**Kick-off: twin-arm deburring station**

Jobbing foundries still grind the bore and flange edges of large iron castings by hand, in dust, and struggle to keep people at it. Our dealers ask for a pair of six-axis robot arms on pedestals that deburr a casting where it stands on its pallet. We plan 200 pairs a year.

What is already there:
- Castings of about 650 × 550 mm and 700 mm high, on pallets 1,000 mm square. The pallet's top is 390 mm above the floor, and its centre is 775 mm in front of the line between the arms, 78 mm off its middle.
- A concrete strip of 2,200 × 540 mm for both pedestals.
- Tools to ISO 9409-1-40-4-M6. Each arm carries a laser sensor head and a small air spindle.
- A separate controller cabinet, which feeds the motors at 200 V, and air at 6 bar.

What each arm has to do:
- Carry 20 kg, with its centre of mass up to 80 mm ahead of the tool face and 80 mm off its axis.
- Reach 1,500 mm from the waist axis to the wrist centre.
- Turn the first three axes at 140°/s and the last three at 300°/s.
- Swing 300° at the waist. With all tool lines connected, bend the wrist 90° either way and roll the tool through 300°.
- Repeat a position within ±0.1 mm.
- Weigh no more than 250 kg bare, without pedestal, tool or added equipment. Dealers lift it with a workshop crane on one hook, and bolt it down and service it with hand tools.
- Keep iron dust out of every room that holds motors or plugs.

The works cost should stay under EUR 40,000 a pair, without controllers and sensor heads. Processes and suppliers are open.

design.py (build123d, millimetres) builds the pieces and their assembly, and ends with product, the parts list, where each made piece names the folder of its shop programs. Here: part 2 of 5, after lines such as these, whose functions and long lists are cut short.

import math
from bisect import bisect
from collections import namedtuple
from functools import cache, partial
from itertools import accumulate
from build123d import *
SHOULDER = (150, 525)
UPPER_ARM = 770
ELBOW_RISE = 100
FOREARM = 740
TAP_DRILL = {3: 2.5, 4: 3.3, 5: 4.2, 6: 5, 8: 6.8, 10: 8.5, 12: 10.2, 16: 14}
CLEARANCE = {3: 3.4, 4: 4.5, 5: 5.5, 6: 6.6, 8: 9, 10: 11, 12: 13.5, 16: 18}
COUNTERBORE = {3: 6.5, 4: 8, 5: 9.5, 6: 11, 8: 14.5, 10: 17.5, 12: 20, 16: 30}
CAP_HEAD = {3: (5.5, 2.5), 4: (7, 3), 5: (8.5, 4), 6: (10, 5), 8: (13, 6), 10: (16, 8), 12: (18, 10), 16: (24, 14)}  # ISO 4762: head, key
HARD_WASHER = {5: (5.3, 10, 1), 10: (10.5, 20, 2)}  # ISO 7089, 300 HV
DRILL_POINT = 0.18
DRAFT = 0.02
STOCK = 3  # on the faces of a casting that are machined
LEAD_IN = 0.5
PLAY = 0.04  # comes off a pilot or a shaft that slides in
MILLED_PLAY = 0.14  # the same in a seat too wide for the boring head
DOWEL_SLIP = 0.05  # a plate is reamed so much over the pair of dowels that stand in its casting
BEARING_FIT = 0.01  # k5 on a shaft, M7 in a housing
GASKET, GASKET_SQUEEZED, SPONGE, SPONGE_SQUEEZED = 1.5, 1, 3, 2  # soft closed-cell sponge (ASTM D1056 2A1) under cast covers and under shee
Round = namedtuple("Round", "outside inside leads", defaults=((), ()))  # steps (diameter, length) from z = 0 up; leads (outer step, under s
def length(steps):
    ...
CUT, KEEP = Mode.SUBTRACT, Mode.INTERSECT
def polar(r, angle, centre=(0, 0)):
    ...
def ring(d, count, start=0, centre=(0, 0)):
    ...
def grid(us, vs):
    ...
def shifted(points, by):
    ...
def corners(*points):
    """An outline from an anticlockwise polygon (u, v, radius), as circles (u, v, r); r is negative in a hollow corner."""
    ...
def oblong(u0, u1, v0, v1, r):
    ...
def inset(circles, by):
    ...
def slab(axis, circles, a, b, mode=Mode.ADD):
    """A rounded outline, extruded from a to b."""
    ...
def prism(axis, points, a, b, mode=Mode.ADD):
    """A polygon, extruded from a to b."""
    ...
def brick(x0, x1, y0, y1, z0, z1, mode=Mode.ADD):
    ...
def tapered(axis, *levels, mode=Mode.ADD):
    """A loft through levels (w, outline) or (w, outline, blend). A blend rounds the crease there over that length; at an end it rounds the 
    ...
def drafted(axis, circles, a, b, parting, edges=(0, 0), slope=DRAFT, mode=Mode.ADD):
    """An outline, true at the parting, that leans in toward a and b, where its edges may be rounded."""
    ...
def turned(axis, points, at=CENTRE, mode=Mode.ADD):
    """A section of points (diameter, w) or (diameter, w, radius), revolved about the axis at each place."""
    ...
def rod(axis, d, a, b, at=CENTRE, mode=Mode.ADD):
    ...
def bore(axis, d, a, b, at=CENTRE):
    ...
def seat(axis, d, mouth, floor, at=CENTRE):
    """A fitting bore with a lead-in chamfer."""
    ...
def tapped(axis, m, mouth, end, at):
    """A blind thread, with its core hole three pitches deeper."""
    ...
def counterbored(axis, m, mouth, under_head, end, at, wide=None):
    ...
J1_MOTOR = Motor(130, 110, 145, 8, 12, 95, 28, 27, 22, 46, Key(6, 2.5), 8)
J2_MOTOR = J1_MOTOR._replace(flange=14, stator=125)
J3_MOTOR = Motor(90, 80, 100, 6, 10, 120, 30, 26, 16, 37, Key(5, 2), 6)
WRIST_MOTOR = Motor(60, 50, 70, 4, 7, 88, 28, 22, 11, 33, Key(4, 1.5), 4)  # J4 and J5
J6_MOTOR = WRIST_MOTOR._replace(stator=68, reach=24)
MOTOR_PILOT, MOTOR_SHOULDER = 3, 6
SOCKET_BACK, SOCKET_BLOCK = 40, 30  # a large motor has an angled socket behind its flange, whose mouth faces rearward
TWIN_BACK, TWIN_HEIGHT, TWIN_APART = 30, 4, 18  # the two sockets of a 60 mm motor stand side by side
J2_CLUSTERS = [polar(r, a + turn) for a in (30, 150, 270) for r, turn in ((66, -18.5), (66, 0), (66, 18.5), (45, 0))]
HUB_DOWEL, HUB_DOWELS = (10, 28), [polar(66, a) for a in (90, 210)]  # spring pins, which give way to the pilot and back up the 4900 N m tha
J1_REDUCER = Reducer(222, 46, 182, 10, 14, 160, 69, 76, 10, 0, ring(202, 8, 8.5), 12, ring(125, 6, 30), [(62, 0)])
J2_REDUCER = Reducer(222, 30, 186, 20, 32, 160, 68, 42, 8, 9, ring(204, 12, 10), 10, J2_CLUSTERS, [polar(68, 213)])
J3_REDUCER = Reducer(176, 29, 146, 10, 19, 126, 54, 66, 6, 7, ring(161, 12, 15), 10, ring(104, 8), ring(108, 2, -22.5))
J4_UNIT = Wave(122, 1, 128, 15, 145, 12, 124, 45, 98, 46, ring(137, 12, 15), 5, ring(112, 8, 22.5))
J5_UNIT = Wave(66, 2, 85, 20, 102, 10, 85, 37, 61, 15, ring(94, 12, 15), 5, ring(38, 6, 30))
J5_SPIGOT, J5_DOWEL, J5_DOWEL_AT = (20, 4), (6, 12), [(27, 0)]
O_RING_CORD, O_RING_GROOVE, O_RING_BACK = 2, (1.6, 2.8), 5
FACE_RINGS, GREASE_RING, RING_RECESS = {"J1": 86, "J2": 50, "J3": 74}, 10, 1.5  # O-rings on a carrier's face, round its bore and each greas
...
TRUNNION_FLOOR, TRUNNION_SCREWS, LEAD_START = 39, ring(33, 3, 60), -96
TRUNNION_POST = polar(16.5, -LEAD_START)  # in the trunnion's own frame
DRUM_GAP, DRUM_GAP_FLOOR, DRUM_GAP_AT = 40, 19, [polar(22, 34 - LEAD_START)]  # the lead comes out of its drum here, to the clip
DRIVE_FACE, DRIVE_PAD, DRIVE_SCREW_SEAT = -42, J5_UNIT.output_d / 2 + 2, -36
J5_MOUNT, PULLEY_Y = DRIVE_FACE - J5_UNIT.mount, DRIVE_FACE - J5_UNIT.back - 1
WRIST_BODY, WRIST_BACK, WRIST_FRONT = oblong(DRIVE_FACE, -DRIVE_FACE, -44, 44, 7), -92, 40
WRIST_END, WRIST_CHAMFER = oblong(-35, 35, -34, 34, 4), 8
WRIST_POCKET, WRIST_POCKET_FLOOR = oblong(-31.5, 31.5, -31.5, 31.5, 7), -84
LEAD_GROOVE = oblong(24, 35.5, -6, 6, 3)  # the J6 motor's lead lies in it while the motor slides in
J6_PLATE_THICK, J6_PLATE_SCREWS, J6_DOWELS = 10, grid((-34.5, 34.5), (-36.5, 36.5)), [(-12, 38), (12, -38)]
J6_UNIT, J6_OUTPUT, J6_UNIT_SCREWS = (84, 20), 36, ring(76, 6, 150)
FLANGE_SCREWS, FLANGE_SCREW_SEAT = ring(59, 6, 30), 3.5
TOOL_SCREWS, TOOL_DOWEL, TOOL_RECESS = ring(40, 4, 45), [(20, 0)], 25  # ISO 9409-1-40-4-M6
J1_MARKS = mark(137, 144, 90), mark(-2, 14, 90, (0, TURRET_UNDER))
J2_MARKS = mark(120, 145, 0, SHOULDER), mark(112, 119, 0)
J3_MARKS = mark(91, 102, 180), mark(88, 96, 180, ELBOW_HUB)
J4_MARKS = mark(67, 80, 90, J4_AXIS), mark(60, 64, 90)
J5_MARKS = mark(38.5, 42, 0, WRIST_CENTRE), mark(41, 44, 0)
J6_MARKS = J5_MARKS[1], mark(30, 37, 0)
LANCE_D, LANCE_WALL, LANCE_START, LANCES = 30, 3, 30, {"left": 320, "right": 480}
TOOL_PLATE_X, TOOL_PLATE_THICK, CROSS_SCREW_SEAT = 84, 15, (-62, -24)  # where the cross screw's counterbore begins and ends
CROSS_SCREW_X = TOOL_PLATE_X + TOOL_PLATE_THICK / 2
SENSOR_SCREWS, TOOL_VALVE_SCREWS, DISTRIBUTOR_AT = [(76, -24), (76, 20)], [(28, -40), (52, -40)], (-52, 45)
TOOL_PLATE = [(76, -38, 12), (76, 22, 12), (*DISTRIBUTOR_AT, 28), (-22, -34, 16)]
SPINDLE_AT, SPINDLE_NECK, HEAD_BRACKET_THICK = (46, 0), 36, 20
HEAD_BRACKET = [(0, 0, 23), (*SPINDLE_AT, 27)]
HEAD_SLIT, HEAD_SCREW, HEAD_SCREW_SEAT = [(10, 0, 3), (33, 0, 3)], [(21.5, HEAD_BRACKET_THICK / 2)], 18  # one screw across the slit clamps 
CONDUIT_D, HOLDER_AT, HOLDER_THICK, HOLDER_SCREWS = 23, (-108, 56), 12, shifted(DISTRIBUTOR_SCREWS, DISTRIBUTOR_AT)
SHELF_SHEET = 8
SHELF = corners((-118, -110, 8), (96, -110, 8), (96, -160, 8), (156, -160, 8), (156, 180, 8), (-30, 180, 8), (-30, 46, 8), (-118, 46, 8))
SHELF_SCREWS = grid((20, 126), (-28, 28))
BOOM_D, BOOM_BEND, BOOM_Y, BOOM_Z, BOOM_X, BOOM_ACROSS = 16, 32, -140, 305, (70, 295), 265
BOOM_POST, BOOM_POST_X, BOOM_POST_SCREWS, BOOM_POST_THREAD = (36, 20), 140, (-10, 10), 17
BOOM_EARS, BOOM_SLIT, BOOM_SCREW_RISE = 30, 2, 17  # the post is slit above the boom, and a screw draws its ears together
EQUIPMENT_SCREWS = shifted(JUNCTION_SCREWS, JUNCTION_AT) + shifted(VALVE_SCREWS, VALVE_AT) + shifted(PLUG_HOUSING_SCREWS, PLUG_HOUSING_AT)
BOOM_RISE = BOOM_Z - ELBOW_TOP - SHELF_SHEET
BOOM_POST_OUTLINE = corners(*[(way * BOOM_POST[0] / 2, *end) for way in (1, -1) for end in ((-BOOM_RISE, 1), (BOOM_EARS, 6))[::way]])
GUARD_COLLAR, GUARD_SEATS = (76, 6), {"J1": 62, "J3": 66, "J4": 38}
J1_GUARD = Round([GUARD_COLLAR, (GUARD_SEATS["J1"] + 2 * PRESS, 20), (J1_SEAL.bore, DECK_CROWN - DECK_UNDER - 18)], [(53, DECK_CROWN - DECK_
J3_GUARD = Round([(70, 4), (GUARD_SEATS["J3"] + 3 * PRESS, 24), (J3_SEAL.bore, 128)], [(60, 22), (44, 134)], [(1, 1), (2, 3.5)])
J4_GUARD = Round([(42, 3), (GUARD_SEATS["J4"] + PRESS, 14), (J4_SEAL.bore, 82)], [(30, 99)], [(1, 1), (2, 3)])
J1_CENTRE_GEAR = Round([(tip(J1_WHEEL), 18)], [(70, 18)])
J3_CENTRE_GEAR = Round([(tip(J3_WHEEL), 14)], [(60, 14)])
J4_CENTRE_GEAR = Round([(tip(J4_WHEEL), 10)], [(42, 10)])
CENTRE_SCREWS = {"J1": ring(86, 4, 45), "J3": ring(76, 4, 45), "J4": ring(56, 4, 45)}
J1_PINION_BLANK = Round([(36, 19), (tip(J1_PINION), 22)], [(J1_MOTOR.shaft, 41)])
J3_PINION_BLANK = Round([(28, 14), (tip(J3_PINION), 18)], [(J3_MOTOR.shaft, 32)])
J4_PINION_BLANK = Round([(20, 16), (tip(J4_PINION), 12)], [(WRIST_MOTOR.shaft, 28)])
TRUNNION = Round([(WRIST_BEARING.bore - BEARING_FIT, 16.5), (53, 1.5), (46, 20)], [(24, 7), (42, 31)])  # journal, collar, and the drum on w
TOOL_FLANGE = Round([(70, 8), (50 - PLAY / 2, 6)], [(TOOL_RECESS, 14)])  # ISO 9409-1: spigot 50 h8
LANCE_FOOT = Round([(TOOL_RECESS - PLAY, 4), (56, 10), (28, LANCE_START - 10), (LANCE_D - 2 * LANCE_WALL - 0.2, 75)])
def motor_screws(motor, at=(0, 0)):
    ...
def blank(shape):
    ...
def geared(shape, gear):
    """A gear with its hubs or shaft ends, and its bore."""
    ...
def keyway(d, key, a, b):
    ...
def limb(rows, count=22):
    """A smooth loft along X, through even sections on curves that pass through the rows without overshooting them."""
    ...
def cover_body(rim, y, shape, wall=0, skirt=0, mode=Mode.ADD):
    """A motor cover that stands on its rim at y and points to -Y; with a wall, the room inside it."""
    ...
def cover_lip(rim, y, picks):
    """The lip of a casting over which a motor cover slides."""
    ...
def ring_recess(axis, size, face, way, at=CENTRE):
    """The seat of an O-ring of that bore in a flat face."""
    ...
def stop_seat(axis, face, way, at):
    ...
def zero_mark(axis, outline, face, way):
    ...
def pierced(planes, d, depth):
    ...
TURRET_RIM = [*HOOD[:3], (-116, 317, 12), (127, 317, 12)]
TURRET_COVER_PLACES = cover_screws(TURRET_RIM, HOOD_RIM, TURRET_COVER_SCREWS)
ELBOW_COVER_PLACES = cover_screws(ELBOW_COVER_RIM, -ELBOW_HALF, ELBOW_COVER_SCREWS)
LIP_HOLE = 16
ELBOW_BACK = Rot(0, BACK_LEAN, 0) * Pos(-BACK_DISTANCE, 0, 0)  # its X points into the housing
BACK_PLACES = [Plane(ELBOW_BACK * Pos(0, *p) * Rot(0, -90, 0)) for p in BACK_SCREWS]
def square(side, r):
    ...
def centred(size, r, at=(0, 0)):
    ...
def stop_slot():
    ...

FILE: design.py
def make_top_ring():
    with BuildPart() as piece:
        rod("Z", TOP_RING[0], 0, TOP_RING_SHEET)
        bore("Z", TOP_RING[1], 0, TOP_RING_SHEET)
        bore("Z", CLEARANCE[4], 0, TOP_RING_SHEET, TOP_RING_SCREWS)
        slab("Z", inset(stop_slot(), -1), 0, TOP_RING_SHEET, CUT)
        slab("Z", J1_MARKS[0], 0, TOP_RING_SHEET, CUT)
    return piece.part


def make_stop_block():
    (foot, sole), (root, tip_width, high) = STOP_FOOT, STOP_POST
    half = [(foot / 2, 0, 1), (foot / 2, sole, 2), (root / 2, sole, 4), (tip_width / 2, high - 12, 20), (tip_width / 2, high, 3)]
    with BuildPart() as piece:
        slab("Z", corners(*half, *[(-u, v, r) for u, v, r in half[::-1]]), 0, STOP_THICK)
        bore("Y", CLEARANCE[10], 0, sole, grid(STOP_BLOCK_SCREWS, [STOP_THICK / 2]))
    return piece.part


def tie_bar(name):
    half, (a, b) = TIE_BAR / 2, TIE_SPANS[name]
    with BuildPart() as piece:
        brick(a - half, b + half, -half, half, 0, TIE_BAR)
        bore("Z", CLEARANCE[6], 0, TIE_BAR, grid((a, b), [0]))
        bore("Y", CLIPS[name].screw, -half, half, [(-CLIPS[name].reach, half)])
        if name == "Base":
            bore("Z", CLIPS["Coil"].screw, 0, TIE_BAR, COIL_SCREW)
    return piece.part


def make_tie_bar():
    return tie_bar("Base")


def make_elbow_tie_bar():
    return tie_bar("Elbow")


def make_stop_bush():
    with BuildPart() as piece:
        blank(STOP_BUSH)
    return piece.part


def make_connector_panel():
    with BuildPart() as piece:
        slab("Z", PANEL, 0, PANEL_SHEET)
        bore("Z", CLEARANCE[6], 0, PANEL_SHEET, PANEL_SCREWS)
        for pitch, at in zip(SOCKET_PITCHES, PANEL_SOCKETS):
            slab("Z", centred((pitch - 18, 35), 2, at), 0, PANEL_SHEET, CUT)
        bore("Z", 4, 0, PANEL_SHEET, SOCKET_SCREWS)
        slab("Z", centred((BATTERY_BOX + 1, BATTERY_BOX + 1), 2, BATTERY_AT), 0, PANEL_SHEET, CUT)
        bore("Z", 4, 0, PANEL_SHEET, shifted(BATTERY_SCREWS, BATTERY_AT))
        bore("Z", 3, 0, PANEL_SHEET, shifted(BOARD_SCREWS, BOARD_AT))
        bore("Z", PORT_THREAD, 0, PANEL_SHEET, [at for at, _ in PANEL_PORTS])
    return piece.part


def make_panel_gasket():
    with BuildPart() as piece:
        slab("Z", PANEL, 0, SPONGE)
        slab("Z", PANEL_OPENING, 0, SPONGE, CUT)
        bore("Z", CLEARANCE[6], 0, SPONGE, PANEL_SCREWS)
    return piece.part


def make_battery_board():
    with BuildPart() as piece:
        brick(-BOARD[0] / 2, BOARD[0] / 2, -BOARD[1] / 2, BOARD[1] / 2, 0, BOARD[2])
        bore("Z", 3.2, 0, BOARD[2], BOARD_SCREWS)
    return piece.part


def make_j1_guard_tube():
    with BuildPart() as piece:
        blank(J1_GUARD)
    return piece.part


# ---------------------------------------------------------------- turret
DECK_SIDE = [(0, TURRET_UNDER - 5.4), (140, TURRET_UNDER - 2.6), (140, LEDGE - 1), (90, LEDGE), (73, DECK_CROWN - 1.6), (0, DECK_CROWN), (-175, DECK_CROWN - 3.5), (-175, TURRET_UNDER - 1.9)]

# The J2 stop's block, seen from the J2 axis: u runs outward.
STOP_WEDGE = corners(*[(r, way * (r * math.tan(math.radians(J2_STOP_SPLAY)) - J2_STOP_BACK / math.cos(math.radians(J2_STOP_SPLAY))), 5.5)
                       for way in (-1, 1) for r in J2_STOP_SPAN[::-way]])
CUP_PLACES = [Plane((*polar(J2_STOP_BACK, way * (J2_STOP_SPLAY - 90), polar(J2_STOP_R, way * J2_STOP_SPLAY)), J2_STOP_Y[1] - J2_STOP_Y[0]), z_dir=polar(1, way * (J2_STOP_SPLAY + 90)))
              for way in (-1, 1)]
J2_STOP_POCKET = [(*polar(v, J2_STOP_AT + 90, polar(u, J2_STOP_AT, SHOULDER)), r + J2_STOP_PLAY) for u, v, r in STOP_WEDGE]
J2_STOP_SCREW = [polar(sum(J2_STOP_SPAN) / 2, J2_STOP_AT, SHOULDER)]


@cache
def turret_outside():
    with BuildPart() as deck:
        slab("Z", DECK, 290, 400)
        prism("X", DECK_SIDE, -200, 200, KEEP)
        slab("Z", DECK_RELIEF, 280, 400, CUT)
    with BuildPart() as body:
        drafted("Y", HOOD, HOOD_RIM, J2_FACE + STOCK, 0)
        drafted("Y", [(*SHOULDER, -DRUM_R + 1.5), (110, 720, 10), (-200, 720, 10), (-200, 280, 10), (-12, 280, 10)], HOOD_BACK, J2_FACE + 10, HOOD_BACK, slope=-DRAFT, mode=CUT)
        cover_lip(TURRET_RIM, HOOD_RIM, TURRET_COVER_SCREWS)
        add(deck.part)
        tapered("Y", *GUSSET)
        drafted("Y", MASTER_PAD, 110, MASTER_FACE + STOCK, 110)
        drafted("Y", CHIN, -10, 55, 0, (2, 2))
    return body.part


@cache
def turret_room():
    """The motors' room under the hood. Between the two lengths of lip it opens wider, for the J1 motor's screws."""
    with BuildPart() as room:
        slab("Y", inset(TURRET_RIM, HOOD_WALL), HOOD_RIM - LIP - 1, HOOD_BACK - BACK_WALL)
        brick(-100, 70, HOOD_RIM - LIP - 1, HOOD_RIM, 440, 700)
        rod("Y", 2 * DRUM_R + 10, J2_MOTOR_FACE - STOCK, HOOD_BACK, [SHOULDER], CUT)
        prism("X", [(-60, 280), (60, 280), (60, DECK_CROWN + 0.5), (-60, DECK_CROWN - 1.9)], -200, 300, CUT)
    return room.part


def make_turret():
    j1, j2 = J1_REDUCER, J2_REDUCER
    with BuildPart() as piece:
        add(turret_outside())
        add(turret_room(), mode=CUT)
        brick(-200, 300, -200, 200, 280, TURRET_UNDER, CUT)
        bore("Y", J2_FACING, J2_FACE, J2_FACE + 80, [SHOULDER])
        # waist: reducer seat, gear room, seal and motor
        seat("Z", j1.pilot_d, TURRET_UNDER, J1_SEAT_TOP)
        bore("Z", J1_ROOM_D, TURRET_UNDER, J1_ROOM_TOP)
        seat("Z", J1_SEAL.outside, J1_ROOM_TOP, J1_ROOM_TOP + J1_SEAL.width)
        bore("Z", J1_SEAL.bore + 3, J1_ROOM_TOP, DECK_CROWN + 2)
        tapped("Z", j1.screw, TURRET_UNDER, TURRET_UNDER + 22, j1.case_holes)
        stop_seat("Z", TURRET_UNDER, 1, [(J1_STOP_R, 0)])
        slab("Y", inset(MASTER_PAD, -2), MASTER_FACE, MASTER_FACE + STOCK, CUT)
        tapped("Y", 8, MASTER_FACE, MASTER_FACE - 12, MASTER_SCREW)
        zero_mark("Y", J1_MARKS[1], MASTER_FACE, -1)
        slab("Z", J1_MOTOR_SEAT, DECK_TOP, DECK_TOP + 20, CUT)
        brick(-200, 200, -200, FLOOR_EDGE, DECK_TOP, DECK_CROWN, CUT)
        seat("Z", J1_MOTOR.pilot, DECK_TOP, DECK_TOP - MOTOR_PILOT - 1, [J1_MOTOR_AT])
        bore("Z", *J1_PINION_ROOM, DECK_TOP, [J1_MOTOR_AT])
        tapped("Z", 8, DECK_TOP, DECK_TOP - 15, motor_screws(J1_MOTOR, J1_MOTOR_AT))
        tapped("Z", 5, DECK_TOP, DECK_TOP - 11, FLOOR_SCREWS)
        grease_port("Z", DECK_CROWN + 1, J1_GREASE_SEAT, J1_ROOM_TOP, J1_GREASE)
        # shoulder: reducer seat and motor
        seat("Y", j2.pilot_d, J2_FACE, J2_FACE - j2.pilot - 1, [SHOULDER])
        tapped("Y", j2.screw, J2_FACE, J2_FACE - 17, shifted(j2.case_holes, SHOULDER))
        slab("Y", J2_STOP_POCKET, J2_STOP_Y[0], J2_FACE + STOCK, CUT)
        tapped("Y", 12, J2_STOP_Y[0], J2_STOP_Y[0] - 23, J2_STOP_SCREW)
        tapped("Y", 6, J2_FACE, J2_FACE - 12, CHIN_SCREW)
        zero_mark("Y", J2_MARKS[0], J2_FACE, -1)
        bore("Y", J2_MOTOR_SPOT, J2_MOTOR_FACE - STOCK - 1, J2_MOTOR_FACE, [SHOULDER])
        seat("Y", J2_MOTOR.pilot, J2_MOTOR_FACE, J2_FACE, [SHOULDER])
        tapped("Y", 8, J2_MOTOR_FACE, J2_MOTOR_FACE + 13, motor_screws(J2_MOTOR, SHOULDER))
        # harness, cover and eyebolt
        slab("Y", CABLE_WINDOW, HOOD_BACK - 11, HOOD_BACK + 1, CUT)
        bore("Y", 6, HOOD_BACK - BACK_WALL, HOOD_BACK, [*TONGUE_SCREWS, TURRET_POST])
        pierced(TURRET_COVER_PLACES, 5, LIP_HOLE)
        bore("Z", 32, EYEBOLT_SEAT, 700, [EYEBOLT_AT])
        tapped("Z", 12, EYEBOLT_SEAT, EYEBOLT_SEAT - 24, [EYEBOLT_AT])
    return piece.part


def grease_port(axis, mouth, face, end, at):
    """A spot face, an M6 thread and the passage behind it."""
    thread_end = face + math.copysign(10, end - face)
    turned(axis, [(0, mouth), (14, mouth), (14, face), (6, face), (6, thread_end), (TAP_DRILL[6], thread_end), (TAP_DRILL[6], end), (0, end)], at, CUT)


def make_j2_stop_block():
    high = J2_STOP_Y[2] - J2_STOP_Y[0]
    with BuildPart() as piece:
        slab("Z", STOP_WEDGE, 0, high)
        counterbored("Z", 12, high, high - 12, 0, [(sum(J2_STOP_SPAN) / 2, 0)])
        pierced(CUP_PLACES, *CUP_SEAT)
    return piece.part


def make_crush_cup():
    (d, depth), long = CUP_BORE, length(CRUSH_CUP.outside)
    with BuildPart() as piece:
        blank(CRUSH_CUP)
        turned("Z", [(0, long), (d, long), (d, long - depth), (0, long - depth - DRILL_POINT * d)], mode=CUT)
    return piece.part


def make_turret_cover():
    with BuildPart() as piece:
        cover_body(TURRET_RIM, HOOD_RIM, TURRET_COVER)
        cover_body(TURRET_RIM, HOOD_RIM, TURRET_COVER, COVER_WALL, 1, CUT)
        brick(-200, 400, -200, 0, 200, TURRET_COVER_FOOT, CUT)
        pierced(TURRET_COVER_PLACES, CLEARANCE[5], 5)
    return piece.part


def rim_seal(rim):
    slab("Y", inset(rim, 0.1), 0, -RIM_SPONGE)
    slab("Y", inset(rim, COVER_WALL), 0, -RIM_SPONGE, CUT)


def make_turret_cover_seal():
    with BuildPart() as piece:
        rim_seal(TURRET_RIM)
        brick(-200, 400, -RIM_SPONGE, 0, 200, TURRET_COVER_FOOT - 1, CUT)
    return piece.part


def make_floor_plate():
    with BuildPart() as piece:
        slab("Z", FLOOR, 0, FLOOR_SHEET)
        bore("Z", CLEARANCE[5], 0, FLOOR_SHEET, FLOOR_SCREWS)
    return piece.part


def make_floor_seal():
    with BuildPart() as piece:
        slab("Z", inset(FLOOR, -FLOOR_OVERHANG), 0, FLOOR_SPONGE)
        bore("Z", COUNTERBORE[6], 0, FLOOR_SPONGE, FLOOR_SCREWS)
    return piece.part


def make_window_grommet():
    # It is slit with a knife to go round the harness; the slit is not drawn
    with BuildPart() as piece:
        slab("Z", WINDOW_GROMMET, 0, BACK_WALL)
        bore("Z", BUNDLES["arm"], 0, BACK_WALL, [WINDOW_HOLE])
    return piece.part


def centre_gear(shape, gear, screws):
    with BuildPart() as piece:
        geared(shape, gear)
        counterbored("Z", 5, length(shape.outside), length(shape.outside) - 5.5, 0, screws)
    return piece.part


def keyed_gear(shape, gear, key):
    with BuildPart() as piece:
        geared(shape, gear)
        keyway(shape.inside[0][0], key, 0, length(shape.outside))
    return piece.part


def make_j1_centre_gear():
    return centre_gear(J1_CENTRE_GEAR, J1_WHEEL, CENTRE_SCREWS["J1"])


def make_j1_pinion():
    return keyed_gear(J1_PINION_BLANK, J1_PINION, J1_MOTOR.key)


# The drooping end of the tongue, on its upper face: Y runs down it.
TONGUE_TIP = Pos(0, TONGUE_REACH, -2 * TONGUE_SHEET) * Rot(-TONGUE_DROP, 0, 0) * Pos(0, 0, 2 * TONGUE_SHEET)
TONGUE_CLAMP = TONGUE_END - 14


def make_clamp_tongue():
    t = TONGUE_SHEET
    knee, heel = (TONGUE_REACH, -2 * t), (2 * t, -2 * t)
    with BuildPart() as piece:
        with BuildSketch(Plane.YZ):
            with BuildLine():
                ends = []
                for r in (t, 2 * t):
                    bend_end = polar(r, 90 - TONGUE_DROP, knee)
                    ends.append(((2 * t - r, -2 * t - TONGUE_FOOT), polar(TONGUE_END, -TONGUE_DROP, bend_end)))
                    Line(ends[-1][0], polar(r, 180, heel))
                    CenterArc(heel, r, 180, -90)
                    Line(polar(r, 90, heel), polar(r, 90, knee))
                    CenterArc(knee, r, 90, -TONGUE_DROP)
                    Line(bend_end, ends[-1][1])
                for a, b in zip(*ends):
                    Line(a, b)
            make_face()
        extrude(amount=TONGUE_WIDTH / 2, both=True)
        bore("Y", CLEARANCE[6], 0, t, shifted(TONGUE_SCREWS, (-TONGUE_X, -TONGUE_Z)))
        pierced([TONGUE_TIP * Pos(u, TONGUE_CLAMP, 0) for u in CLAMP_SCREWS], 5, t + 1)
    return piece.part


def make_harness_clamp():
    _, high, thick = CLAMP
    with BuildPart() as piece:
        slab("Z", CLAMP_OUTLINE, 0, thick)
        counterbored("Y", 5, high, CLAMP_SEAT, 0, grid(CLAMP_SCREWS, [thick / 2]))
    return piece.part


# ---------------------------------------------------------------- upper arm
@cache
def arm_outside():
    with BuildPart() as body:
        tapered("Y", (60, inset(ARM_OUTLINE, 3)), (ARM_PARTING, ARM_OUTLINE), (ARM_PARTING + 8, inset(ARM_OUTLINE, 0.3), 4), (ARM_LAND, ARM_CROWN))
        slab("X", ARM_SIDE, -200, 200, KEEP)
        turned("Y", [(0, 180), (ELBOW_BOSS[0] + 4, 180), (ELBOW_BOSS[0], ELBOW_BOSS[1] + STOCK), (0, ELBOW_BOSS[1] + STOCK)], [ELBOW_HUB])
        turned("Y", [(0, 160), (SHOULDER_BOSS[0] + 4, 160), (*SHOULDER_BOSS, 3), (0, SHOULDER_BOSS[1])])
        drafted("Y", HUB_PAD, 164, HUB_PAD_TOP, 164, (0, 3), 0.07)
        drafted("Y", HUB_NOTCH, HUB_NOTCH_FLOOR, ARM_LAND, HUB_NOTCH_FLOOR, slope=-0.1, mode=CUT)
        drafted("Y", inset(ARM_COVER, -2), 172, ARM_LAND + STOCK, 172, slope=0.07)
        for hub, toward, half, (near, far), face in STOP_LUGS:
            points = ((near, -half, 3), (far, -half, 3), (far + 8, 0, 60), (far, half, 3), (near, half, 3), (near / math.cos(math.radians(half)), 0, near - 12))
            drafted("Y", corners(*[(*polar(r, toward + turn, hub), blend) for r, turn, blend in points]), face, face + 32, face + 32, slope=0.03)
    return body.part


@cache
def arm_room():
    with BuildPart() as room:
        tapered("Y", (60, inset(ARM_OUTLINE, ARM_WALL + 3)), (ARM_PARTING + 4, inset(ARM_OUTLINE, ARM_WALL)), (ARM_LAND - 4, inset(ARM_CROWN, ARM_WALL)))
        slab("X", ARM_ROOM, -200, 200, KEEP)
        slab("Y", ARM_DUCT, 150, ARM_LAND - ARM_WALL)
        for window in ARM_WINDOWS:
            slab("Y", window, 150, ARM_LAND + STOCK + 1)
        slab("Y", [(ARM_EARTH[0], ARM_RIBS[0], 7), (*ARM_EARTH, 9)], 50, ARM_RIB_TOP + 2, CUT)
        for z in ARM_RIBS:
            brick(-120, 120, 50, ARM_RIB_TOP + 2, z - RIB / 2, z + RIB / 2, CUT)
    return room.part

def make_upper_arm():
    j2_floor, j3_floor, boss = J2_FACE + J2_REDUCER.output, J3_FACE + J3_REDUCER.output, ELBOW_BOSS[1]
    with BuildPart() as piece:
        add(arm_outside())
        add(arm_room(), mode=CUT)
        brick(-100, 100, ARM_LAND, 200, 150, 640, CUT)
        brick(-100, 100, boss, 200, 680, 880, CUT)
        for joint, unit, at, (facing, face), floor, plugs, marks in (("J2", J2_REDUCER, (0, 0), HUB_FACINGS[0], j2_floor, J2_PLUGS[1:], J2_MARKS),
                                                                     ("J3", J3_REDUCER, ELBOW_HUB, HUB_FACINGS[1], j3_floor, J3_PLUGS, J3_MARKS)):
            bore("Y", facing, face - 10, face, [at])
            bore("Y", unit.pilot_d + 6, face, floor - 3, [at])
            seat("Y", unit.carrier_d, floor - 3, floor, [at])
            ring_recess("Y", FACE_RINGS[joint], floor, 1, [at])
            ring_recess("Y", GREASE_RING, floor, 1, plugs)
            zero_mark("Y", marks[1], face, 1)
        counterbored("Y", 10, SHOULDER_BOSS[1] + 1, HUB_SCREW_SEAT, j2_floor, J2_CLUSTERS, WASHER_SPOT)
        bore("Y", HUB_DOWEL[0], j2_floor, j2_floor + HUB_DOWEL[1] / 2 + 2, HUB_DOWELS)
        bore("Y", COUNTERBORE[10], HUB_SCREW_SEAT, SHOULDER_BOSS[1] + 1, J2_PLUGS)
        bore("Y", 10, HUB_SCREW_SEAT - 16, HUB_SCREW_SEAT, J2_PLUGS)
        bore("Y", TAP_DRILL[10], j2_floor, HUB_SCREW_SEAT, J2_PLUGS)
        counterbored("Y", 10, boss, J3_SCREW_SEAT, j3_floor, shifted(J3_REDUCER.output_holes, ELBOW_HUB), WASHER_SPOT - 1)
        grease_port("Y", boss, boss - 5, j3_floor, J3_PLUGS)
        bore("Y", 71, boss - 4, boss, [ELBOW_HUB])
        seat("Y", GUARD_SEATS["J3"], boss - 4, j3_floor, [ELBOW_HUB])
        tapped("Y", 5, ARM_LAND, ARM_LAND - 14, ARM_COVER_SCREWS + JOGGLE_SCREWS + BRACKET_SCREWS)
        for rib_seat in RIB_SEATS:
            slab("Y", rib_seat, ARM_RIB_TOP, ARM_RIB_TOP + 3, CUT)
        tapped("Y", 5, ARM_RIB_TOP, ARM_RIB_TOP - 11, [*RIB_SCREWS, ARM_EARTH])
    return piece.part


def make_harness_cover():
    t = COVER_SHEET
    foot, lag = JOGGLE_AT - JOGGLE / math.tan(math.radians(JOGGLE_ANGLE)), t * math.tan(math.radians(JOGGLE_ANGLE / 2))
    with BuildPart() as piece:
        slab("X", corners((0, -JOGGLE, 0.5), (foot, -JOGGLE, 2 * t), (JOGGLE_AT, 0, t), (UPPER_ARM, 0, 0.5), (UPPER_ARM, t, 0.5), (JOGGLE_AT - lag, t, 2 * t),
                          (foot - lag, t - JOGGLE, t), (0, t - JOGGLE, 0.5)), -60, 60)
        slab("Z", ARM_COVER, -JOGGLE - 1, t + 1, KEEP)
        bore("Z", CLEARANCE[5], -JOGGLE, t, ARM_COVER_SCREWS + JOGGLE_SCREWS + BRACKET_SCREWS)
    return piece.part


def make_conduit_bracket():
    with BuildPart() as piece:
        slab("Z", [*[(*at, 7.5) for at in BRACKET_SCREWS], (*FITTING_AT, 15)], 0, BRACKET_SHEET)
        bore("Z", CLEARANCE[5], 0, BRACKET_SHEET, BRACKET_SCREWS)
        bore("Z", FITTING_THREAD[0], 0, BRACKET_SHEET, [FITTING_AT])
    return piece.part


def make_j3_guard_tube():
    with BuildPart() as piece:
        blank(J3_GUARD)
    return piece.part


# ---------------------------------------------------------------- elbow
@cache
def elbow_outside():
    roof, eaves = ELBOW_SHOULDER
    with BuildPart() as body:
        drafted("Y", ELBOW_OUTLINE, -ELBOW_HALF - 2, ELBOW_HALF + 2, 0)
        slab("X", corners((-ELBOW_HALF, -160, 3), (ELBOW_HALF, -160, 3), (ELBOW_HALF, eaves, 12), (roof - 14, ELBOW_TOP + 15, 3), (14 - roof, ELBOW_TOP + 15, 3), (-ELBOW_HALF, eaves, 12)),
             -200, 200, KEEP)
        turned("Y", [(0, 60), (BARREL_D + 2, 60), (BARREL_D, J3_FACE + STOCK), (0, J3_FACE + STOCK)])
        turned("Y", [(0, 80), (42, 80), (38, J3_FACE + STOCK), (0, J3_FACE + STOCK)], J3_STOPS[1:])
        drafted("Y", [(*J3_STOPS[0], 21), (*PAD_SCREW, 19)], 80, J3_FACE + STOCK, 80, slope=0.07)
        drafted("Y", ELBOW_WEDGE, 30, ELBOW_HALF + 8, 30, (0, 2))
        cover_lip(ELBOW_COVER_RIM, -ELBOW_HALF, ELBOW_COVER_SCREWS)
    return body.part


@cache
def elbow_room():
    with BuildPart() as room:
        slab("Y", ELBOW_ROOM, -ELBOW_HALF + 9, ELBOW_HALF - 9)
        slab("X", corners((-80, -150, 3), (J3_MOTOR_FACE - STOCK, -150, 3), (J3_MOTOR_FACE - STOCK, 96, 8), (78, 96, 8), (78, 136, 8), (42, 175, 3), (-42, 175, 3), (-80, 135, 8)),
             -200, 200, KEEP)
        slab("Y", inset(ELBOW_COVER_RIM, HOOD_WALL - 1), -ELBOW_HALF - LIP - 1, -70)
        slab("X", BACK_WINDOW, -160, 0)
        rod("X", J4_MOTOR_SPOT - 2, J4_MOTOR_FACE - 2, 130, [J4_MOTOR_AT], CUT)
    return room.part


@cache
def j4_gear_room():
    with BuildPart() as room:
        rod("X", J4_ROOM_D, J4_ROOM_FLOOR, ELBOW_FRONT + 6, [J4_AXIS])
        slab("X", J4_SUMP, J4_ROOM_FLOOR, ELBOW_FRONT + 6)
    return room.part


def make_elbow_housing():
    j3 = J3_REDUCER
    with BuildPart() as piece:
        add(elbow_outside())
        add([elbow_room(), j4_gear_room()], mode=CUT)
        brick(ELBOW_FRONT, 220, -120, 120, -160, 220, CUT)
        brick(-200, 220, -120, 120, ELBOW_TOP, 220, CUT)
        brick(-200, 220, J3_FACE, 120, -160, 220, CUT)
        with Locations(ELBOW_BACK * Pos(-10, 0, 0)):
            Box(20, 240, 400, mode=CUT)
        # J3: reducer seat, gear room, seal and motor
        seat("Y", j3.pilot_d, J3_FACE, J3_FACE - j3.pilot - 1)
        bore("Y", J3_ROOM_D, J3_ROOM_FLOOR, J3_FACE)
        seat("Y", J3_SEAL.outside, J3_ROOM_FLOOR, J3_ROOM_FLOOR - J3_SEAL.width)
        bore("Y", J3_SEAL.bore + 3, J3_MOTOR_FACE - STOCK - 1, J3_ROOM_FLOOR)
        tapped("Y", j3.screw, J3_FACE, J3_FACE - 15, j3.case_holes)
        bore("Y", BUFFER[1] + 2, J3_STOP_SEAT, J3_FACE, J3_STOPS)
        stop_seat("Y", J3_STOP_SEAT, -1, J3_STOPS)
        tapped("Y", 8, J3_FACE, J3_FACE - 12, [PAD_SCREW])
        tapped("Y", 4, J3_FACE, J3_FACE - 8, [PAD_HOLE])
        zero_mark("Y", J3_MARKS[0], J3_FACE, -1)
        slab("Y", J3_MOTOR_SEAT, J3_MOTOR_FACE - STOCK - 1, J3_MOTOR_FACE, CUT)
        seat("Y", J3_MOTOR.pilot, J3_MOTOR_FACE, J3_MOTOR_FACE + MOTOR_PILOT + 1, [J3_MOTOR_AT])
        for d, floor in J3_PINION_ROOM:
            bore("Y", d, J3_MOTOR_FACE, floor, [J3_MOTOR_AT])
        tapped("Y", 6, J3_MOTOR_FACE, J3_MOTOR_FACE + 12, [*motor_screws(J3_MOTOR, J3_MOTOR_AT), *ELBOW_POSTS, ROLL_POST])
        # J4: seal and motor
        seat("X", J4_SEAL.outside, J4_ROOM_FLOOR, J4_ROOM_FLOOR - J4_SEAL.width, [J4_AXIS])
        bore("X", J4_SEAL.bore + 3, J4_MOTOR_FACE - STOCK, J4_ROOM_FLOOR, [J4_AXIS])
        bore("X", J4_MOTOR_SPOT, J4_MOTOR_FACE - STOCK, J4_MOTOR_FACE, [J4_MOTOR_AT])
        seat("X", WRIST_MOTOR.pilot, J4_MOTOR_FACE, J4_ROOM_FLOOR, [J4_MOTOR_AT])
        tapped("X", 4, J4_MOTOR_FACE, J4_MOTOR_FACE + 11, motor_screws(WRIST_MOTOR, J4_MOTOR_AT))
        tapped("X", 5, ELBOW_FRONT, ELBOW_FRONT - 13, FRONT_SCREWS)
        bore("X", 6, ELBOW_FRONT - 10, ELBOW_FRONT, FRONT_DOWELS)
        bore("Z", 6, ELBOW_RISE, ELBOW_TOP, J4_VENT)
        # shelf and covers
        tapped("Z", 8, ELBOW_TOP, ELBOW_TOP - 16, SHELF_SCREWS)
        pierced(BACK_PLACES, 4, BACK_THREAD)
        pierced(BACK_PLACES, TAP_DRILL[4], BACK_HOLE)
        pierced(ELBOW_COVER_PLACES, 5, LIP_HOLE)
    return piece.part


def make_elbow_cover():
    with BuildPart() as piece:
        cover_body(ELBOW_COVER_RIM, -ELBOW_HALF, ELBOW_COVER)
        cover_body(ELBOW_COVER_RIM, -ELBOW_HALF, ELBOW_COVER, COVER_WALL, 1, CUT)
        pierced(ELBOW_COVER_PLACES, CLEARANCE[5], 5)
    return piece.part


def make_elbow_cover_seal():
    with BuildPart() as piece:
        rim_seal(ELBOW_COVER_RIM)
    return piece.part


def make_back_cover_gasket():
    with BuildPart() as piece:
        slab("Z", BACK_COVER, 0, SPONGE)
        slab("Z", BACK_OPENING, 0, SPONGE, CUT)
        bore("Z", CLEARANCE[4], 0, SPONGE, BACK_SCREWS)
    return piece.part


def make_back_cover():
    with BuildPart() as piece:
        slab("Z", BACK_COVER, 0, COVER_SHEET)
        bore("Z", CLEARANCE[4], 0, COVER_SHEET, BACK_SCREWS)
    return piece.part


def make_front_plate():
    with BuildPart() as piece:
        slab("Z", FRONT_PLATE, 0, FRONT_PLATE_THICK)
        seat("Z", J4_UNIT.pilot_d, 0, FRONT_PLATE_THICK, [J4_AXIS])
        tapped("Z", 4, 0, 9.5, shifted(J4_UNIT.case_holes, J4_AXIS))
        bore("Z", CLEARANCE[5], 0, FRONT_PLATE_THICK, FRONT_SCREWS)
        bore("Z", 6 + DOWEL_SLIP, 0, FRONT_PLATE_THICK, FRONT_DOWELS)
        bore("Z", 6, 0, FRONT_PLATE_THICK, J4_GREASE)
        zero_mark("Z", J4_MARKS[0], FRONT_PLATE_THICK, -1)
    return piece.part


def make_j3_centre_gear():
    return centre_gear(J3_CENTRE_GEAR, J3_WHEEL, CENTRE_SCREWS["J3"])


def make_j3_pinion():
    return keyed_gear(J3_PINION_BLANK, J3_PINION, J3_MOTOR.key)


def make_j4_centre_gear():
    return centre_gear(J4_CENTRE_GEAR, J4_WHEEL, CENTRE_SCREWS["J4"])


def make_j4_pinion():
    return keyed_gear(J4_PINION_BLANK, J4_PINION, WRIST_MOTOR.key)


def make_j4_guard_tube():
    with BuildPart() as piece:
        blank(J4_GUARD)
    return piece.part


# ---------------------------------------------------------------- forearm and wrist
@cache
def forearm_outside():
    d, thick = ROOT_FLANGE
    with BuildPart() as body:
        drafted("Y", oblong(FOREARM_ROOT - STOCK, FOREARM_ROOT + thick + STOCK, -d, d, 3), -d / 2 - 1, d / 2 + 1, 0)
        rod("X", d, FOREARM_ROOT - thick, FOREARM_ROOT + 2 * thick, mode=KEEP)
        limb(FOREARM_ROWS)
        drafted("Y", inset(LEFT_CHEEK, -0.7), 20, LEFT_FACE + STOCK, 20)
        drafted("Y", inset(RIGHT_CHEEK, -1), -24, RIGHT_FACE - STOCK, -24)
    return body.part


@cache
def forearm_room():
    with BuildPart() as room:
        limb(FOREARM_ROOM)
        rod("X", ROOT_BORE, FOREARM_ROOT - STOCK - 1, 240)
        slab("Y", WRIST_WINDOW, 10, LEFT_FACE + STOCK + 1)
    return room.part


@cache
def fork_room():
    with BuildPart() as room:
        brick(FORK_ROOT, FOREARM + RIGHT_NOSE + 5, -FORK_HALF, FORK_HALF, -RIGHT_NOSE - 5, RIGHT_NOSE + 5)
    return room.part


def make_forearm():
    (flange, thick), (collar, relief) = ROOT_FLANGE, ROOT_COLLAR
    face = FOREARM_ROOT + thick
    with BuildPart() as piece:
        add(forearm_outside())
        add([forearm_room(), fork_room()], mode=CUT)
        brick(190, FOREARM_ROOT, -70, 70, -70, 70, CUT)
        brick(400, 800, LEFT_FACE, 90, -60, 60, CUT)
        brick(400, 800, -90, RIGHT_FACE, -60, 60, CUT)
        # root: pilot and flange
        seat("X", ROOT_PILOT[0], FOREARM_ROOT, FOREARM_ROOT + ROOT_PILOT[1] + 1)
        turned("X", [(collar, face), (flange + 2, face), (flange + 2, face + relief), (collar, face + relief)], mode=CUT)
        bore("X", CLEARANCE[5], FOREARM_ROOT, face, J4_UNIT.output_holes)
        zero_mark("X", J4_MARKS[1], FOREARM_ROOT, 1)
        # J5: bevel gearbox, strain wave unit and wrist bearing
        slab("Y", BELT_POCKET, RIGHT_FACE, BELT_POCKET_FLOOR, CUT)
        slab("Y", J5_HEAD_SEAT, J5_HEAD_FACE, 0, CUT)
        slab("Y", J5_HEAD_SLOT, BELT_POCKET_FLOOR, J5_HEAD_FACE, CUT)
        bore("Y", 5 + 2 * BELT_TRAVEL, BELT_POCKET_FLOOR, J5_HEAD_FACE, shifted(J5_HEAD_SCREWS, J5_HEAD_AT))
        bore("Y", J5_UNIT.flange_d + 2, RIGHT_FACE, J5_MOUNT, [WRIST_CENTRE])
        seat("Y", J5_UNIT.pilot_d, J5_MOUNT, -FORK_HALF, [WRIST_CENTRE])
        tapped("Y", 4, J5_MOUNT, J5_MOUNT + 11.5, shifted(J5_UNIT.case_holes, WRIST_CENTRE))
        seat("Y", WRIST_BEARING.outside - BEARING_FIT, LEFT_FACE, LEFT_FACE - WRIST_BEARING.width, [WRIST_CENTRE])
        bore("Y", J5_SEAL.outside, FORK_HALF, LEFT_FACE, [WRIST_CENTRE])
        zero_mark("Y", J5_MARKS[0], LEFT_FACE, -1)
        tapped("X", 5, FOREARM + RIGHT_NOSE + 1, FOREARM + RIGHT_NOSE - NOSE_THREAD, NOSE_HOLE)
        # covers
        tapped("Y", 4, RIGHT_FACE, RIGHT_FACE + 10, RIGHT_SCREWS)
        tapped("Y", 4, LEFT_FACE, LEFT_FACE - 10, [*LEFT_SCREWS, FOREARM_CLIP_AT])
        tapped("Y", 4, LEFT_FACE, LEFT_FACE - 7.5, [CHEEK_POST])
    return piece.part


def rear_bevel(outline, high, wall=0):
    if outline is LEFT_CHEEK:
        x = CABLE_COVER_BEVEL + wall * math.sqrt(2)
        prism("Y", [(x + 1, high + 1), (x - high, high + 1), (x - high, 0)], -60, 60, CUT)


def side_cover_room(outline, screws, high):
    with BuildPart() as room:
        drafted("Z", inset(outline, SIDE_WALL - 3 * SIDE_SLOPE), -3, high - SIDE_WALL, -3, (0, 3), SIDE_SLOPE)
        turned("Z", [(0, -4), (SCALLOP[0] + 5, -4), (SCALLOP[0] + 9, high), (0, high)], screws, CUT)
        rear_bevel(outline, high, SIDE_WALL)
        if outline is LEFT_CHEEK:
            tapered("Z", (-4, LEAD_RAMP), (high, inset(LEAD_RAMP, -2)), mode=CUT)
        mirror(about=Plane.XZ, mode=Mode.REPLACE)
    return room.part


def side_cover_outside(outline, high):
    with BuildPart() as body:
        drafted("Z", inset(outline, -2 * SIDE_SLOPE), -2, high, -2, (0, 7), SIDE_SLOPE)
        rear_bevel(outline, high)
        mirror(about=Plane.XZ, mode=Mode.REPLACE)
    return body.part


def side_cover(outline, screws, high):
    with BuildPart() as piece:
        add(side_cover_outside(outline, high))
        add(side_cover_room(outline, screws, high), mode=CUT)
        brick(400, 800, -60, 60, -5, 0, CUT)
        bore("Z", *SCALLOP, high, screws)
        bore("Z", CLEARANCE[4], 0, high, screws)
    return piece.part


def make_cable_cover():
    return side_cover(*CABLE_COVER)


def make_gear_cover():
    return side_cover(*GEAR_COVER)


def gasket(outline, screws):
    with BuildPart() as opening:
        slab("Z", inset(outline, SIDE_WALL), 0, GASKET)
        bore("Z", SCALLOP[0], 0, GASKET, screws)
    with BuildPart() as piece:
        slab("Z", outline, 0, GASKET)
        add(opening.part, mode=CUT)
        bore("Z", CLEARANCE[4], 0, GASKET, screws)
    return piece.part


def make_cable_cover_gasket():
    return gasket(LEFT_CHEEK, LEFT_SCREWS)


def make_gear_cover_gasket():
    return gasket(RIGHT_CHEEK, RIGHT_SCREWS)


def make_trunnion():
    with BuildPart() as piece:
        blank(TRUNNION)
        bore("Z", CLEARANCE[4], 0, TRUNNION.inside[0][1], TRUNNION_SCREWS)
        bore("Z", SMALL_POST.thread, 0, TRUNNION.inside[0][1], [TRUNNION_POST])
        bore("Z", DRUM_GAP, DRUM_GAP_FLOOR, length(TRUNNION.outside), DRUM_GAP_AT)
    return piece.part


@cache
def wrist_outside():
    mouth, heel = WRIST_FRONT + STOCK, WRIST_BACK + WRIST_CHAMFER
    with BuildPart() as body:
        tapered("X", (WRIST_BACK, WRIST_END), (heel, inset(WRIST_BODY, DRAFT * (mouth - heel))), (mouth, WRIST_BODY))
        drafted("X", oblong(DRIVE_FACE - STOCK, 0, -DRIVE_PAD, DRIVE_PAD, 2.5), -DRIVE_PAD, mouth, mouth)
    return body.part


@cache
def wrist_room():
    with BuildPart() as room:
        slab("X", WRIST_POCKET, WRIST_POCKET_FLOOR, WRIST_FRONT + STOCK + 1)
        slab("X", LEAD_GROOVE, 0, WRIST_FRONT + STOCK)
    return room.part


def make_wrist_body():
    with BuildPart() as piece:
        add(wrist_outside())
        add(wrist_room(), mode=CUT)
        brick(WRIST_FRONT, 50, -50, 50, -50, 50, CUT)
        tapped("X", 5, WRIST_FRONT, WRIST_FRONT - 12, J6_PLATE_SCREWS)
        bore("X", 4, WRIST_FRONT - 7, WRIST_FRONT, J6_DOWELS)
        # drive side: the screws go in through the opposite wall, and into the reducer's steel output
        brick(-50, 50, -50, DRIVE_FACE, -50, 50, CUT)
        seat("Y", J5_SPIGOT[0], DRIVE_FACE, 0)
        bore("Y", J5_DOWEL[0], DRIVE_FACE, 0, J5_DOWEL_AT)
        counterbored("Y", 5, TRUNNION_FLOOR, DRIVE_SCREW_SEAT, DRIVE_FACE, J5_UNIT.output_holes, HARD_WASHER[5][1] + 1)
        # cable side
        bore("Y", WRIST_BEARING.bore + PLAY, TRUNNION_FLOOR, 50)
        bore("Y", 4, 0, TRUNNION_FLOOR, TRUNNION_SCREWS)
        bore("Y", TRUNNION.inside[0][0], 0, TRUNNION_FLOOR)
    return piece.part


def make_j6_plate():
    with BuildPart() as piece:
        slab("Z", WRIST_BODY, 0, J6_PLATE_THICK)
        seat("Z", J6_MOTOR.pilot, J6_PLATE_THICK, 0)
        bore("Z", CLEARANCE[5], 0, J6_PLATE_THICK, J6_PLATE_SCREWS)
        bore("Z", 4, 0, J6_PLATE_THICK, motor_screws(J6_MOTOR) + J6_UNIT_SCREWS)
        bore("Z", 4 + DOWEL_SLIP, 0, J6_PLATE_THICK, J6_DOWELS)
        zero_mark("Z", J6_MARKS[0], J6_PLATE_THICK, -1)
    return piece.part


def make_tool_flange():
    with BuildPart() as piece:
        blank(TOOL_FLANGE)
        counterbored("Z", 4, 8, FLANGE_SCREW_SEAT, 0, FLANGE_SCREWS)
        bore("Z", 6, 0, length(TOOL_FLANGE.outside), TOOL_SCREWS + TOOL_DOWEL)
        zero_mark("Z", J6_MARKS[1], TOOL_FLANGE.outside[0][1], -1)
    return piece.part


# ---------------------------------------------------------------- tool and equipment
def make_lance_foot():
    with BuildPart() as piece:
        blank(LANCE_FOOT)
        bore("Z", CLEARANCE[6], 0, 14, TOOL_SCREWS)
        bore("Z", 6.1, 0, 14, TOOL_DOWEL)
        bore("X", 6, -LANCE_D, LANCE_D, [(0, CROSS_SCREW_X + LANCE_FOOT.outside[0][1])])
    return piece.part


def lance(long):
    with BuildPart() as piece:
        rod("Z", LANCE_D, 0, long)
        bore("Z", LANCE_D - 2 * LANCE_WALL, 0, long)
        bore("X", CLEARANCE[6], -LANCE_D, 0, [(0, CROSS_SCREW_X - LANCE_START)])
    return piece.part


def make_short_lance():
    return lance(LANCES["left"])


def make_long_lance():
    return lance(LANCES["right"])


def make_tool_plate():
    with BuildPart() as piece:
        slab("Z", TOOL_PLATE, 0, TOOL_PLATE_THICK)
        seat("Z", LANCE_D + 0.1, TOOL_PLATE_THICK, 0)
        bore("Z", 6, 0, TOOL_PLATE_THICK, SENSOR_SCREWS)
        bore("Z", CLEARANCE[5], 0, TOOL_PLATE_THICK, TOOL_VALVE_SCREWS + HOLDER_SCREWS)
        counterbored("X", 6, *CROSS_SCREW_SEAT, 0, [(0, TOOL_PLATE_THICK / 2)])
    return piece.part


def make_head_bracket():
    with BuildPart() as piece:
        slab("Z", HEAD_BRACKET, 0, HEAD_BRACKET_THICK)
        seat("Z", LANCE_D + 0.05, HEAD_BRACKET_THICK, 0)
        seat("Z", SPINDLE_NECK + 0.05, HEAD_BRACKET_THICK, 0, [SPINDLE_AT])
        slab("Z", HEAD_SLIT, 0, HEAD_BRACKET_THICK, CUT)
        counterbored("Y", 6, 30, HEAD_SCREW_SEAT, 0, HEAD_SCREW)
        bore("Y", 6, -30, 0, HEAD_SCREW)
    return piece.part


def make_shelf():
    with BuildPart() as piece:
        slab("Z", SHELF, 0, SHELF_SHEET)
        bore("Z", CLEARANCE[8], 0, SHELF_SHEET, SHELF_SCREWS + [(BOOM_POST_X, BOOM_Y + v) for v in BOOM_POST_SCREWS])
        bore("Z", 5, 0, SHELF_SHEET, EQUIPMENT_SCREWS)
    return piece.part


def make_boom_post():
    wide, thick = BOOM_POST
    with BuildPart() as piece:
        slab("Z", BOOM_POST_OUTLINE, 0, thick)
        bore("Z", BOOM_D, 0, thick)
        brick(-BOOM_SLIT / 2, BOOM_SLIT / 2, 0, BOOM_EARS, 0, thick, CUT)
        bore("X", CLEARANCE[8], -wide / 2, 0, [(BOOM_SCREW_RISE, thick / 2)])
        bore("X", 8, 0, wide / 2, [(BOOM_SCREW_RISE, thick / 2)])
        tapped("Y", 8, -BOOM_RISE, BOOM_POST_THREAD - BOOM_RISE, grid(BOOM_POST_SCREWS, [thick / 2]))
    return piece.part


def make_boom():
    reach = BOOM_X[1] - BOOM_X[0]
    with BuildPart() as piece:
        with BuildLine():
            FilletPolyline((0, 0), (reach, 0), (reach, BOOM_ACROSS), radius=BOOM_BEND)
        with BuildSketch(Plane.YZ):
            Circle(BOOM_D / 2)
        sweep()
    return piece.part


# ---------------------------------------------------------------- bought: fasteners, bearings, seals
def hexagon(across_flats, at=(0, 0)):
    return ring(across_flats / math.cos(math.radians(30)), 6, 0, at)


@cache
def make_cap_screw(m, long):
    head, key = CAP_HEAD[m]
    with BuildPart() as piece:
        turned("Z", [(0, -long), (m - 1, -long), (m, 0.5 - long), (m, 0), (head, 0), (head, 0.9 * m), (head - 0.18 * m, m), (0, m)])
        prism("Z", hexagon(key), 0.45 * m, m, CUT)
    return piece.part


def make_washer_screw(m, long, outside, thick):
    with BuildPart() as piece:
        rod("Z", outside, 0, thick)
        with Locations((0, 0, thick)):
            add(make_cap_screw(m, long))
    return piece.part


@cache
def make_dowel(d, long):
    with BuildPart() as piece:
        blank(Round([(d, long)]))
    return piece.part

@cache
def make_spring_pin(d, long):
    """ISO 8752, closed to the size of its hole."""
    with BuildPart() as piece:
        blank(Round([(d, long)], [(0.6 * d, long)]))
        brick(0, d, -d / 20, d / 20, 0, long, CUT)
    return piece.part


@cache
def make_ring(inside, outside, high):
    with BuildPart() as piece:
        turned("Z", [(inside, 0), (outside, 0), (outside, high), (inside, high)])
    return piece.part


def make_bearing_ring(bearing, outer):
    d, big, wide = bearing
    split = d + 0.32 * (big - d)
    return make_ring(split + 0.06, big, wide) if outer else make_ring(d, split, wide)


def make_anchor():
    """What stands above the floor: stud, washer and nut."""
    with BuildPart() as piece:
        rod("Z", 16, -PLATE, 21)
        rod("Z", 30, 0, 3)
        prism("Z", hexagon(24), 3, 17)
    return piece.part


def make_bulkhead(passage):
    with BuildPart() as piece:
        rod("Z", PORT_THREAD, -15, 20)
        prism("Z", hexagon(19), 0, 7)
        bore("Z", 8, -15 if passage else 10, 20)
    return piece.part


def make_lip_seal(size):
    shaft, outside, wide = size
    span = outside - shaft
    with BuildPart() as piece:
        turned("Z", [(outside, 0), (outside, wide), (outside - 0.3 * span, wide), (outside - 0.3 * span, 0.3 * wide), (shaft + 0.35 * span, 0.3 * wide),
                     (shaft + 0.3 * span, 0.9 * wide), (shaft, 0.9 * wide), (shaft, 0.6 * wide), (shaft + 0.12 * span, 0)])
    return piece.part


def o_ring_bore(unit):
    return unit.pilot_d - 2 * O_RING_GROOVE[0]


@cache
def make_o_ring(size):
    with BuildPart() as piece:
        Torus((size + O_RING_CORD) / 2, O_RING_CORD / 2)
    return piece.part


def make_grease_nipple():
    with BuildPart() as piece:
        turned("Z", [(0, -5.5), (6, -5.5), (6, 3), (4.6, 6), (6.5, 8), (4, 10), (0, 10)])
        prism("Z", hexagon(8), 0, 3)
    return piece.part


def make_tie_post(post):
    with BuildPart() as piece:
        prism("Z", hexagon(post.flats), 0, post.long)
        rod("Z", post.thread, -1.5 * post.thread, 0)
        bore("Z", post.thread, post.long - 2 * post.thread, post.long)
    return piece.part


def clip_middle(name):
    """The loop stands on the tab's plane; that of the forearm's clip hangs under it, in the window."""
    rise = CLIPS[name].bore / 2 + CLIP_WALL
    return CLIPS[name].reach, 0, CLIP_TAB - rise if name == "Forearm" else rise


def make_clip(name):
    # Band and rubber lining are drawn as one
    clip, middle = CLIPS[name], [clip_middle(name)[::2]]
    with BuildPart() as piece:
        slab("Z", oblong(-clip.screw, clip.reach - 1, 0.5 - clip.wide / 2, clip.wide / 2 - 0.5, 2), 0, CLIP_TAB)
        rod("Y", clip.bore + 2 * CLIP_WALL, -clip.wide / 2, clip.wide / 2, middle)
        bore("Y", clip.bore, -clip.wide, clip.wide, middle)
        bore("Z", clip.screw + 0.3, 0, CLIP_TAB)
    return piece.part


def make_stepped_bush(outside, steps):
    with BuildPart() as piece:
        blank(Round([(outside, length(steps))], steps))
    return piece.part


def make_conduit_fitting():
    with BuildPart() as piece:
        rod("Z", FITTING_THREAD[0], -8, 0)
        prism("Z", hexagon(26), 0, 6)
        rod("Z", CONDUIT_D + 6, 6, FITTING_HIGH)
        bore("Z", CONDUIT_D, 8, FITTING_HIGH)
        bore("Z", 16, -8, 8)
    return piece.part


def make_eyebolt():
    with BuildPart() as piece:
        turned("Z", [(0, -EYEBOLT_SHANK), (12, -EYEBOLT_SHANK), (12, 0), (30, 0), (30, 6), (20, 10), (0, 10)])
        with Locations(Pos(0, 0, 27.5) * Rot(90, 0, 0)):
            Torus(21, 6)
    return piece.part


# ---------------------------------------------------------------- bought: servo motors, shaft along +Z from the flange's face, sockets toward +X
def is_small(motor):
    return motor.square == WRIST_MOTOR.square


def encoder_d(motor):
    return min(80, motor.square - 8)


def encoder_socket(motor):
    if is_small(motor):
        return motor.square / 2 - 1 + TWIN_HEIGHT, -TWIN_APART / 2, -TWIN_BACK
    return encoder_d(motor) / 2 + 8, 0, -motor.stator - motor.brake - motor.encoder / 2


def power_socket(motor):
    """Power and brake. The J6 motor, which fills the wrist, has a potted lead here instead of sockets."""
    if motor is WRIST_MOTOR:
        return motor.square / 2 - 1 + TWIN_HEIGHT, TWIN_APART / 2, -TWIN_BACK
    if motor is J6_MOTOR:
        return motor.square / 2 - 1, 0, -SOCKET_BACK
    return (motor.square + SOCKET_BLOCK) / 2 + 1, 0, -SOCKET_BACK - SOCKET_BLOCK / 2


def make_stator(motor):
    with BuildPart() as piece:
        slab("Z", square(motor.square, motor.square / 9), -motor.flange, 0)
        slab("Z", corners(*[(*p, 4) for p in ring((motor.square - 2) / math.cos(math.radians(22.5)), 8, 22.5)]), -motor.stator, -motor.flange)
        turned("Z", [(0, 0), (motor.pilot - PLAY, 0), (motor.pilot - PLAY, MOTOR_PILOT - LEAD_IN), (motor.pilot - 1, MOTOR_PILOT), (0, MOTOR_PILOT)])
        bore("Z", CLEARANCE[motor.screw], -motor.flange, 0, motor_screws(motor))
        bore("Z", motor.shaft + 4.06, -motor.stator, MOTOR_PILOT)
        bore("Z", motor.square / 2 + 1, 10 - motor.stator, -motor.flange)
        x, _, z = power_socket(motor)
        if motor is WRIST_MOTOR:
            brick(20, x, -TWIN_APART, TWIN_APART, z - 10, z + 10)
        elif not is_small(motor):
            brick(motor.square / 2 - 1, x + SOCKET_BLOCK / 2, -SOCKET_BLOCK / 2, SOCKET_BLOCK / 2, z, z + SOCKET_BLOCK)
    return piece.part


def make_rotor(motor):
    tail, thick, drum = -motor.stator - motor.brake - 8, motor.shaft + 4, motor.square / 2
    with BuildPart() as piece:
        turned("Z", [(0, tail), (thick, tail), (thick, 10.1 - motor.stator), (drum, 10.1 - motor.stator), (drum, -motor.flange - 0.1), (thick, -motor.flange - 0.1),
                     (thick, MOTOR_SHOULDER), (motor.shaft - PLAY / 2, MOTOR_SHOULDER), (motor.shaft - PLAY / 2, motor.reach - LEAD_IN), (motor.shaft - 1, motor.reach), (0, motor.reach)])
        brick(0, motor.shaft / 2 + motor.key.proud, -motor.key.width / 2, motor.key.width / 2, MOTOR_SHOULDER + 3, motor.reach - 2)
        bore("Z", motor.end_screw, motor.reach - 3 * motor.end_screw, motor.reach)
    return piece.part


def make_brake(motor):
    with BuildPart() as piece:
        rod("Z", motor.square * 0.9, -motor.stator - motor.brake, -motor.stator)
        bore("Z", motor.shaft + 4.06, -motor.stator - motor.brake, -motor.stator)
    return piece.part


def make_encoder(motor):
    top = -motor.stator - motor.brake
    with BuildPart() as piece:
        turned("Z", [(0, top), (encoder_d(motor), top), (encoder_d(motor) - 2, top - motor.encoder, 6), (0, top - motor.encoder)])
        if not is_small(motor):
            x, _, z = encoder_socket(motor)
            brick(0, x, -11, 11, z - 8, z + 8)
        bore("Z", motor.shaft + 5, top - 9, top)
    return piece.part


# ---------------------------------------------------------------- bought: reducers, output toward +Z from the case's mounting face
def make_reducer_case(unit):
    pilot, top, inside, race = unit.pilot_d - MILLED_PLAY, unit.flange + unit.nose, unit.carrier_d + 0.1, unit.carrier_d + 10.1
    groove = [-O_RING_BACK + way * O_RING_GROOVE[1] / 2 for way in (-1, 1)]
    with BuildPart() as piece:
        turned("Z", [(inside, -unit.pilot), (pilot - 1, -unit.pilot), (pilot, LEAD_IN - unit.pilot), (pilot, groove[0]), (o_ring_bore(unit), groove[0]), (o_ring_bore(unit), groove[1]),
                     (pilot, groove[1]), (pilot, 0), (unit.flange_d, 0), (unit.flange_d, unit.flange, 1), (pilot, unit.flange), (pilot, top), (inside, top),
                     (inside, top - 8), (race, top - 8), (race, 0), (inside, 0)])
        bore("Z", CLEARANCE[unit.screw], 0, unit.flange, unit.case_holes)
        if unit.sunk:
            bore("Z", COUNTERBORE[unit.screw], unit.flange - unit.sunk, unit.flange, unit.case_holes)
    return piece.part


def make_reducer_carrier(unit):
    d, top, back = unit.carrier_d - PLAY, unit.flange + unit.nose - 8.05, 2 - unit.pilot
    with BuildPart() as piece:
        turned("Z", [(0, back), (d, back), (d, 0.05), (d + 10, 0.05), (d + 10, top), (d, top), (d, unit.output - LEAD_IN), (d - 1, unit.output), (0, unit.output)])
        bore("Z", unit.bore + 0.06, back, unit.output)
        if unit is J2_REDUCER:
            bore("Z", HUB_DOWEL[0], unit.output - HUB_DOWEL[1] / 2, unit.output, [(-u, v) for u, v in HUB_DOWELS])
        else:
            bore("Z", unit.bore + 8.1, 5.95, 16.05)
        bore("Z", unit.output_screw, unit.output - 22, unit.output, unit.output_holes)
        for at in unit.grease_holes:
            bore("Z", 7, back, unit.output, [at])
    return piece.part
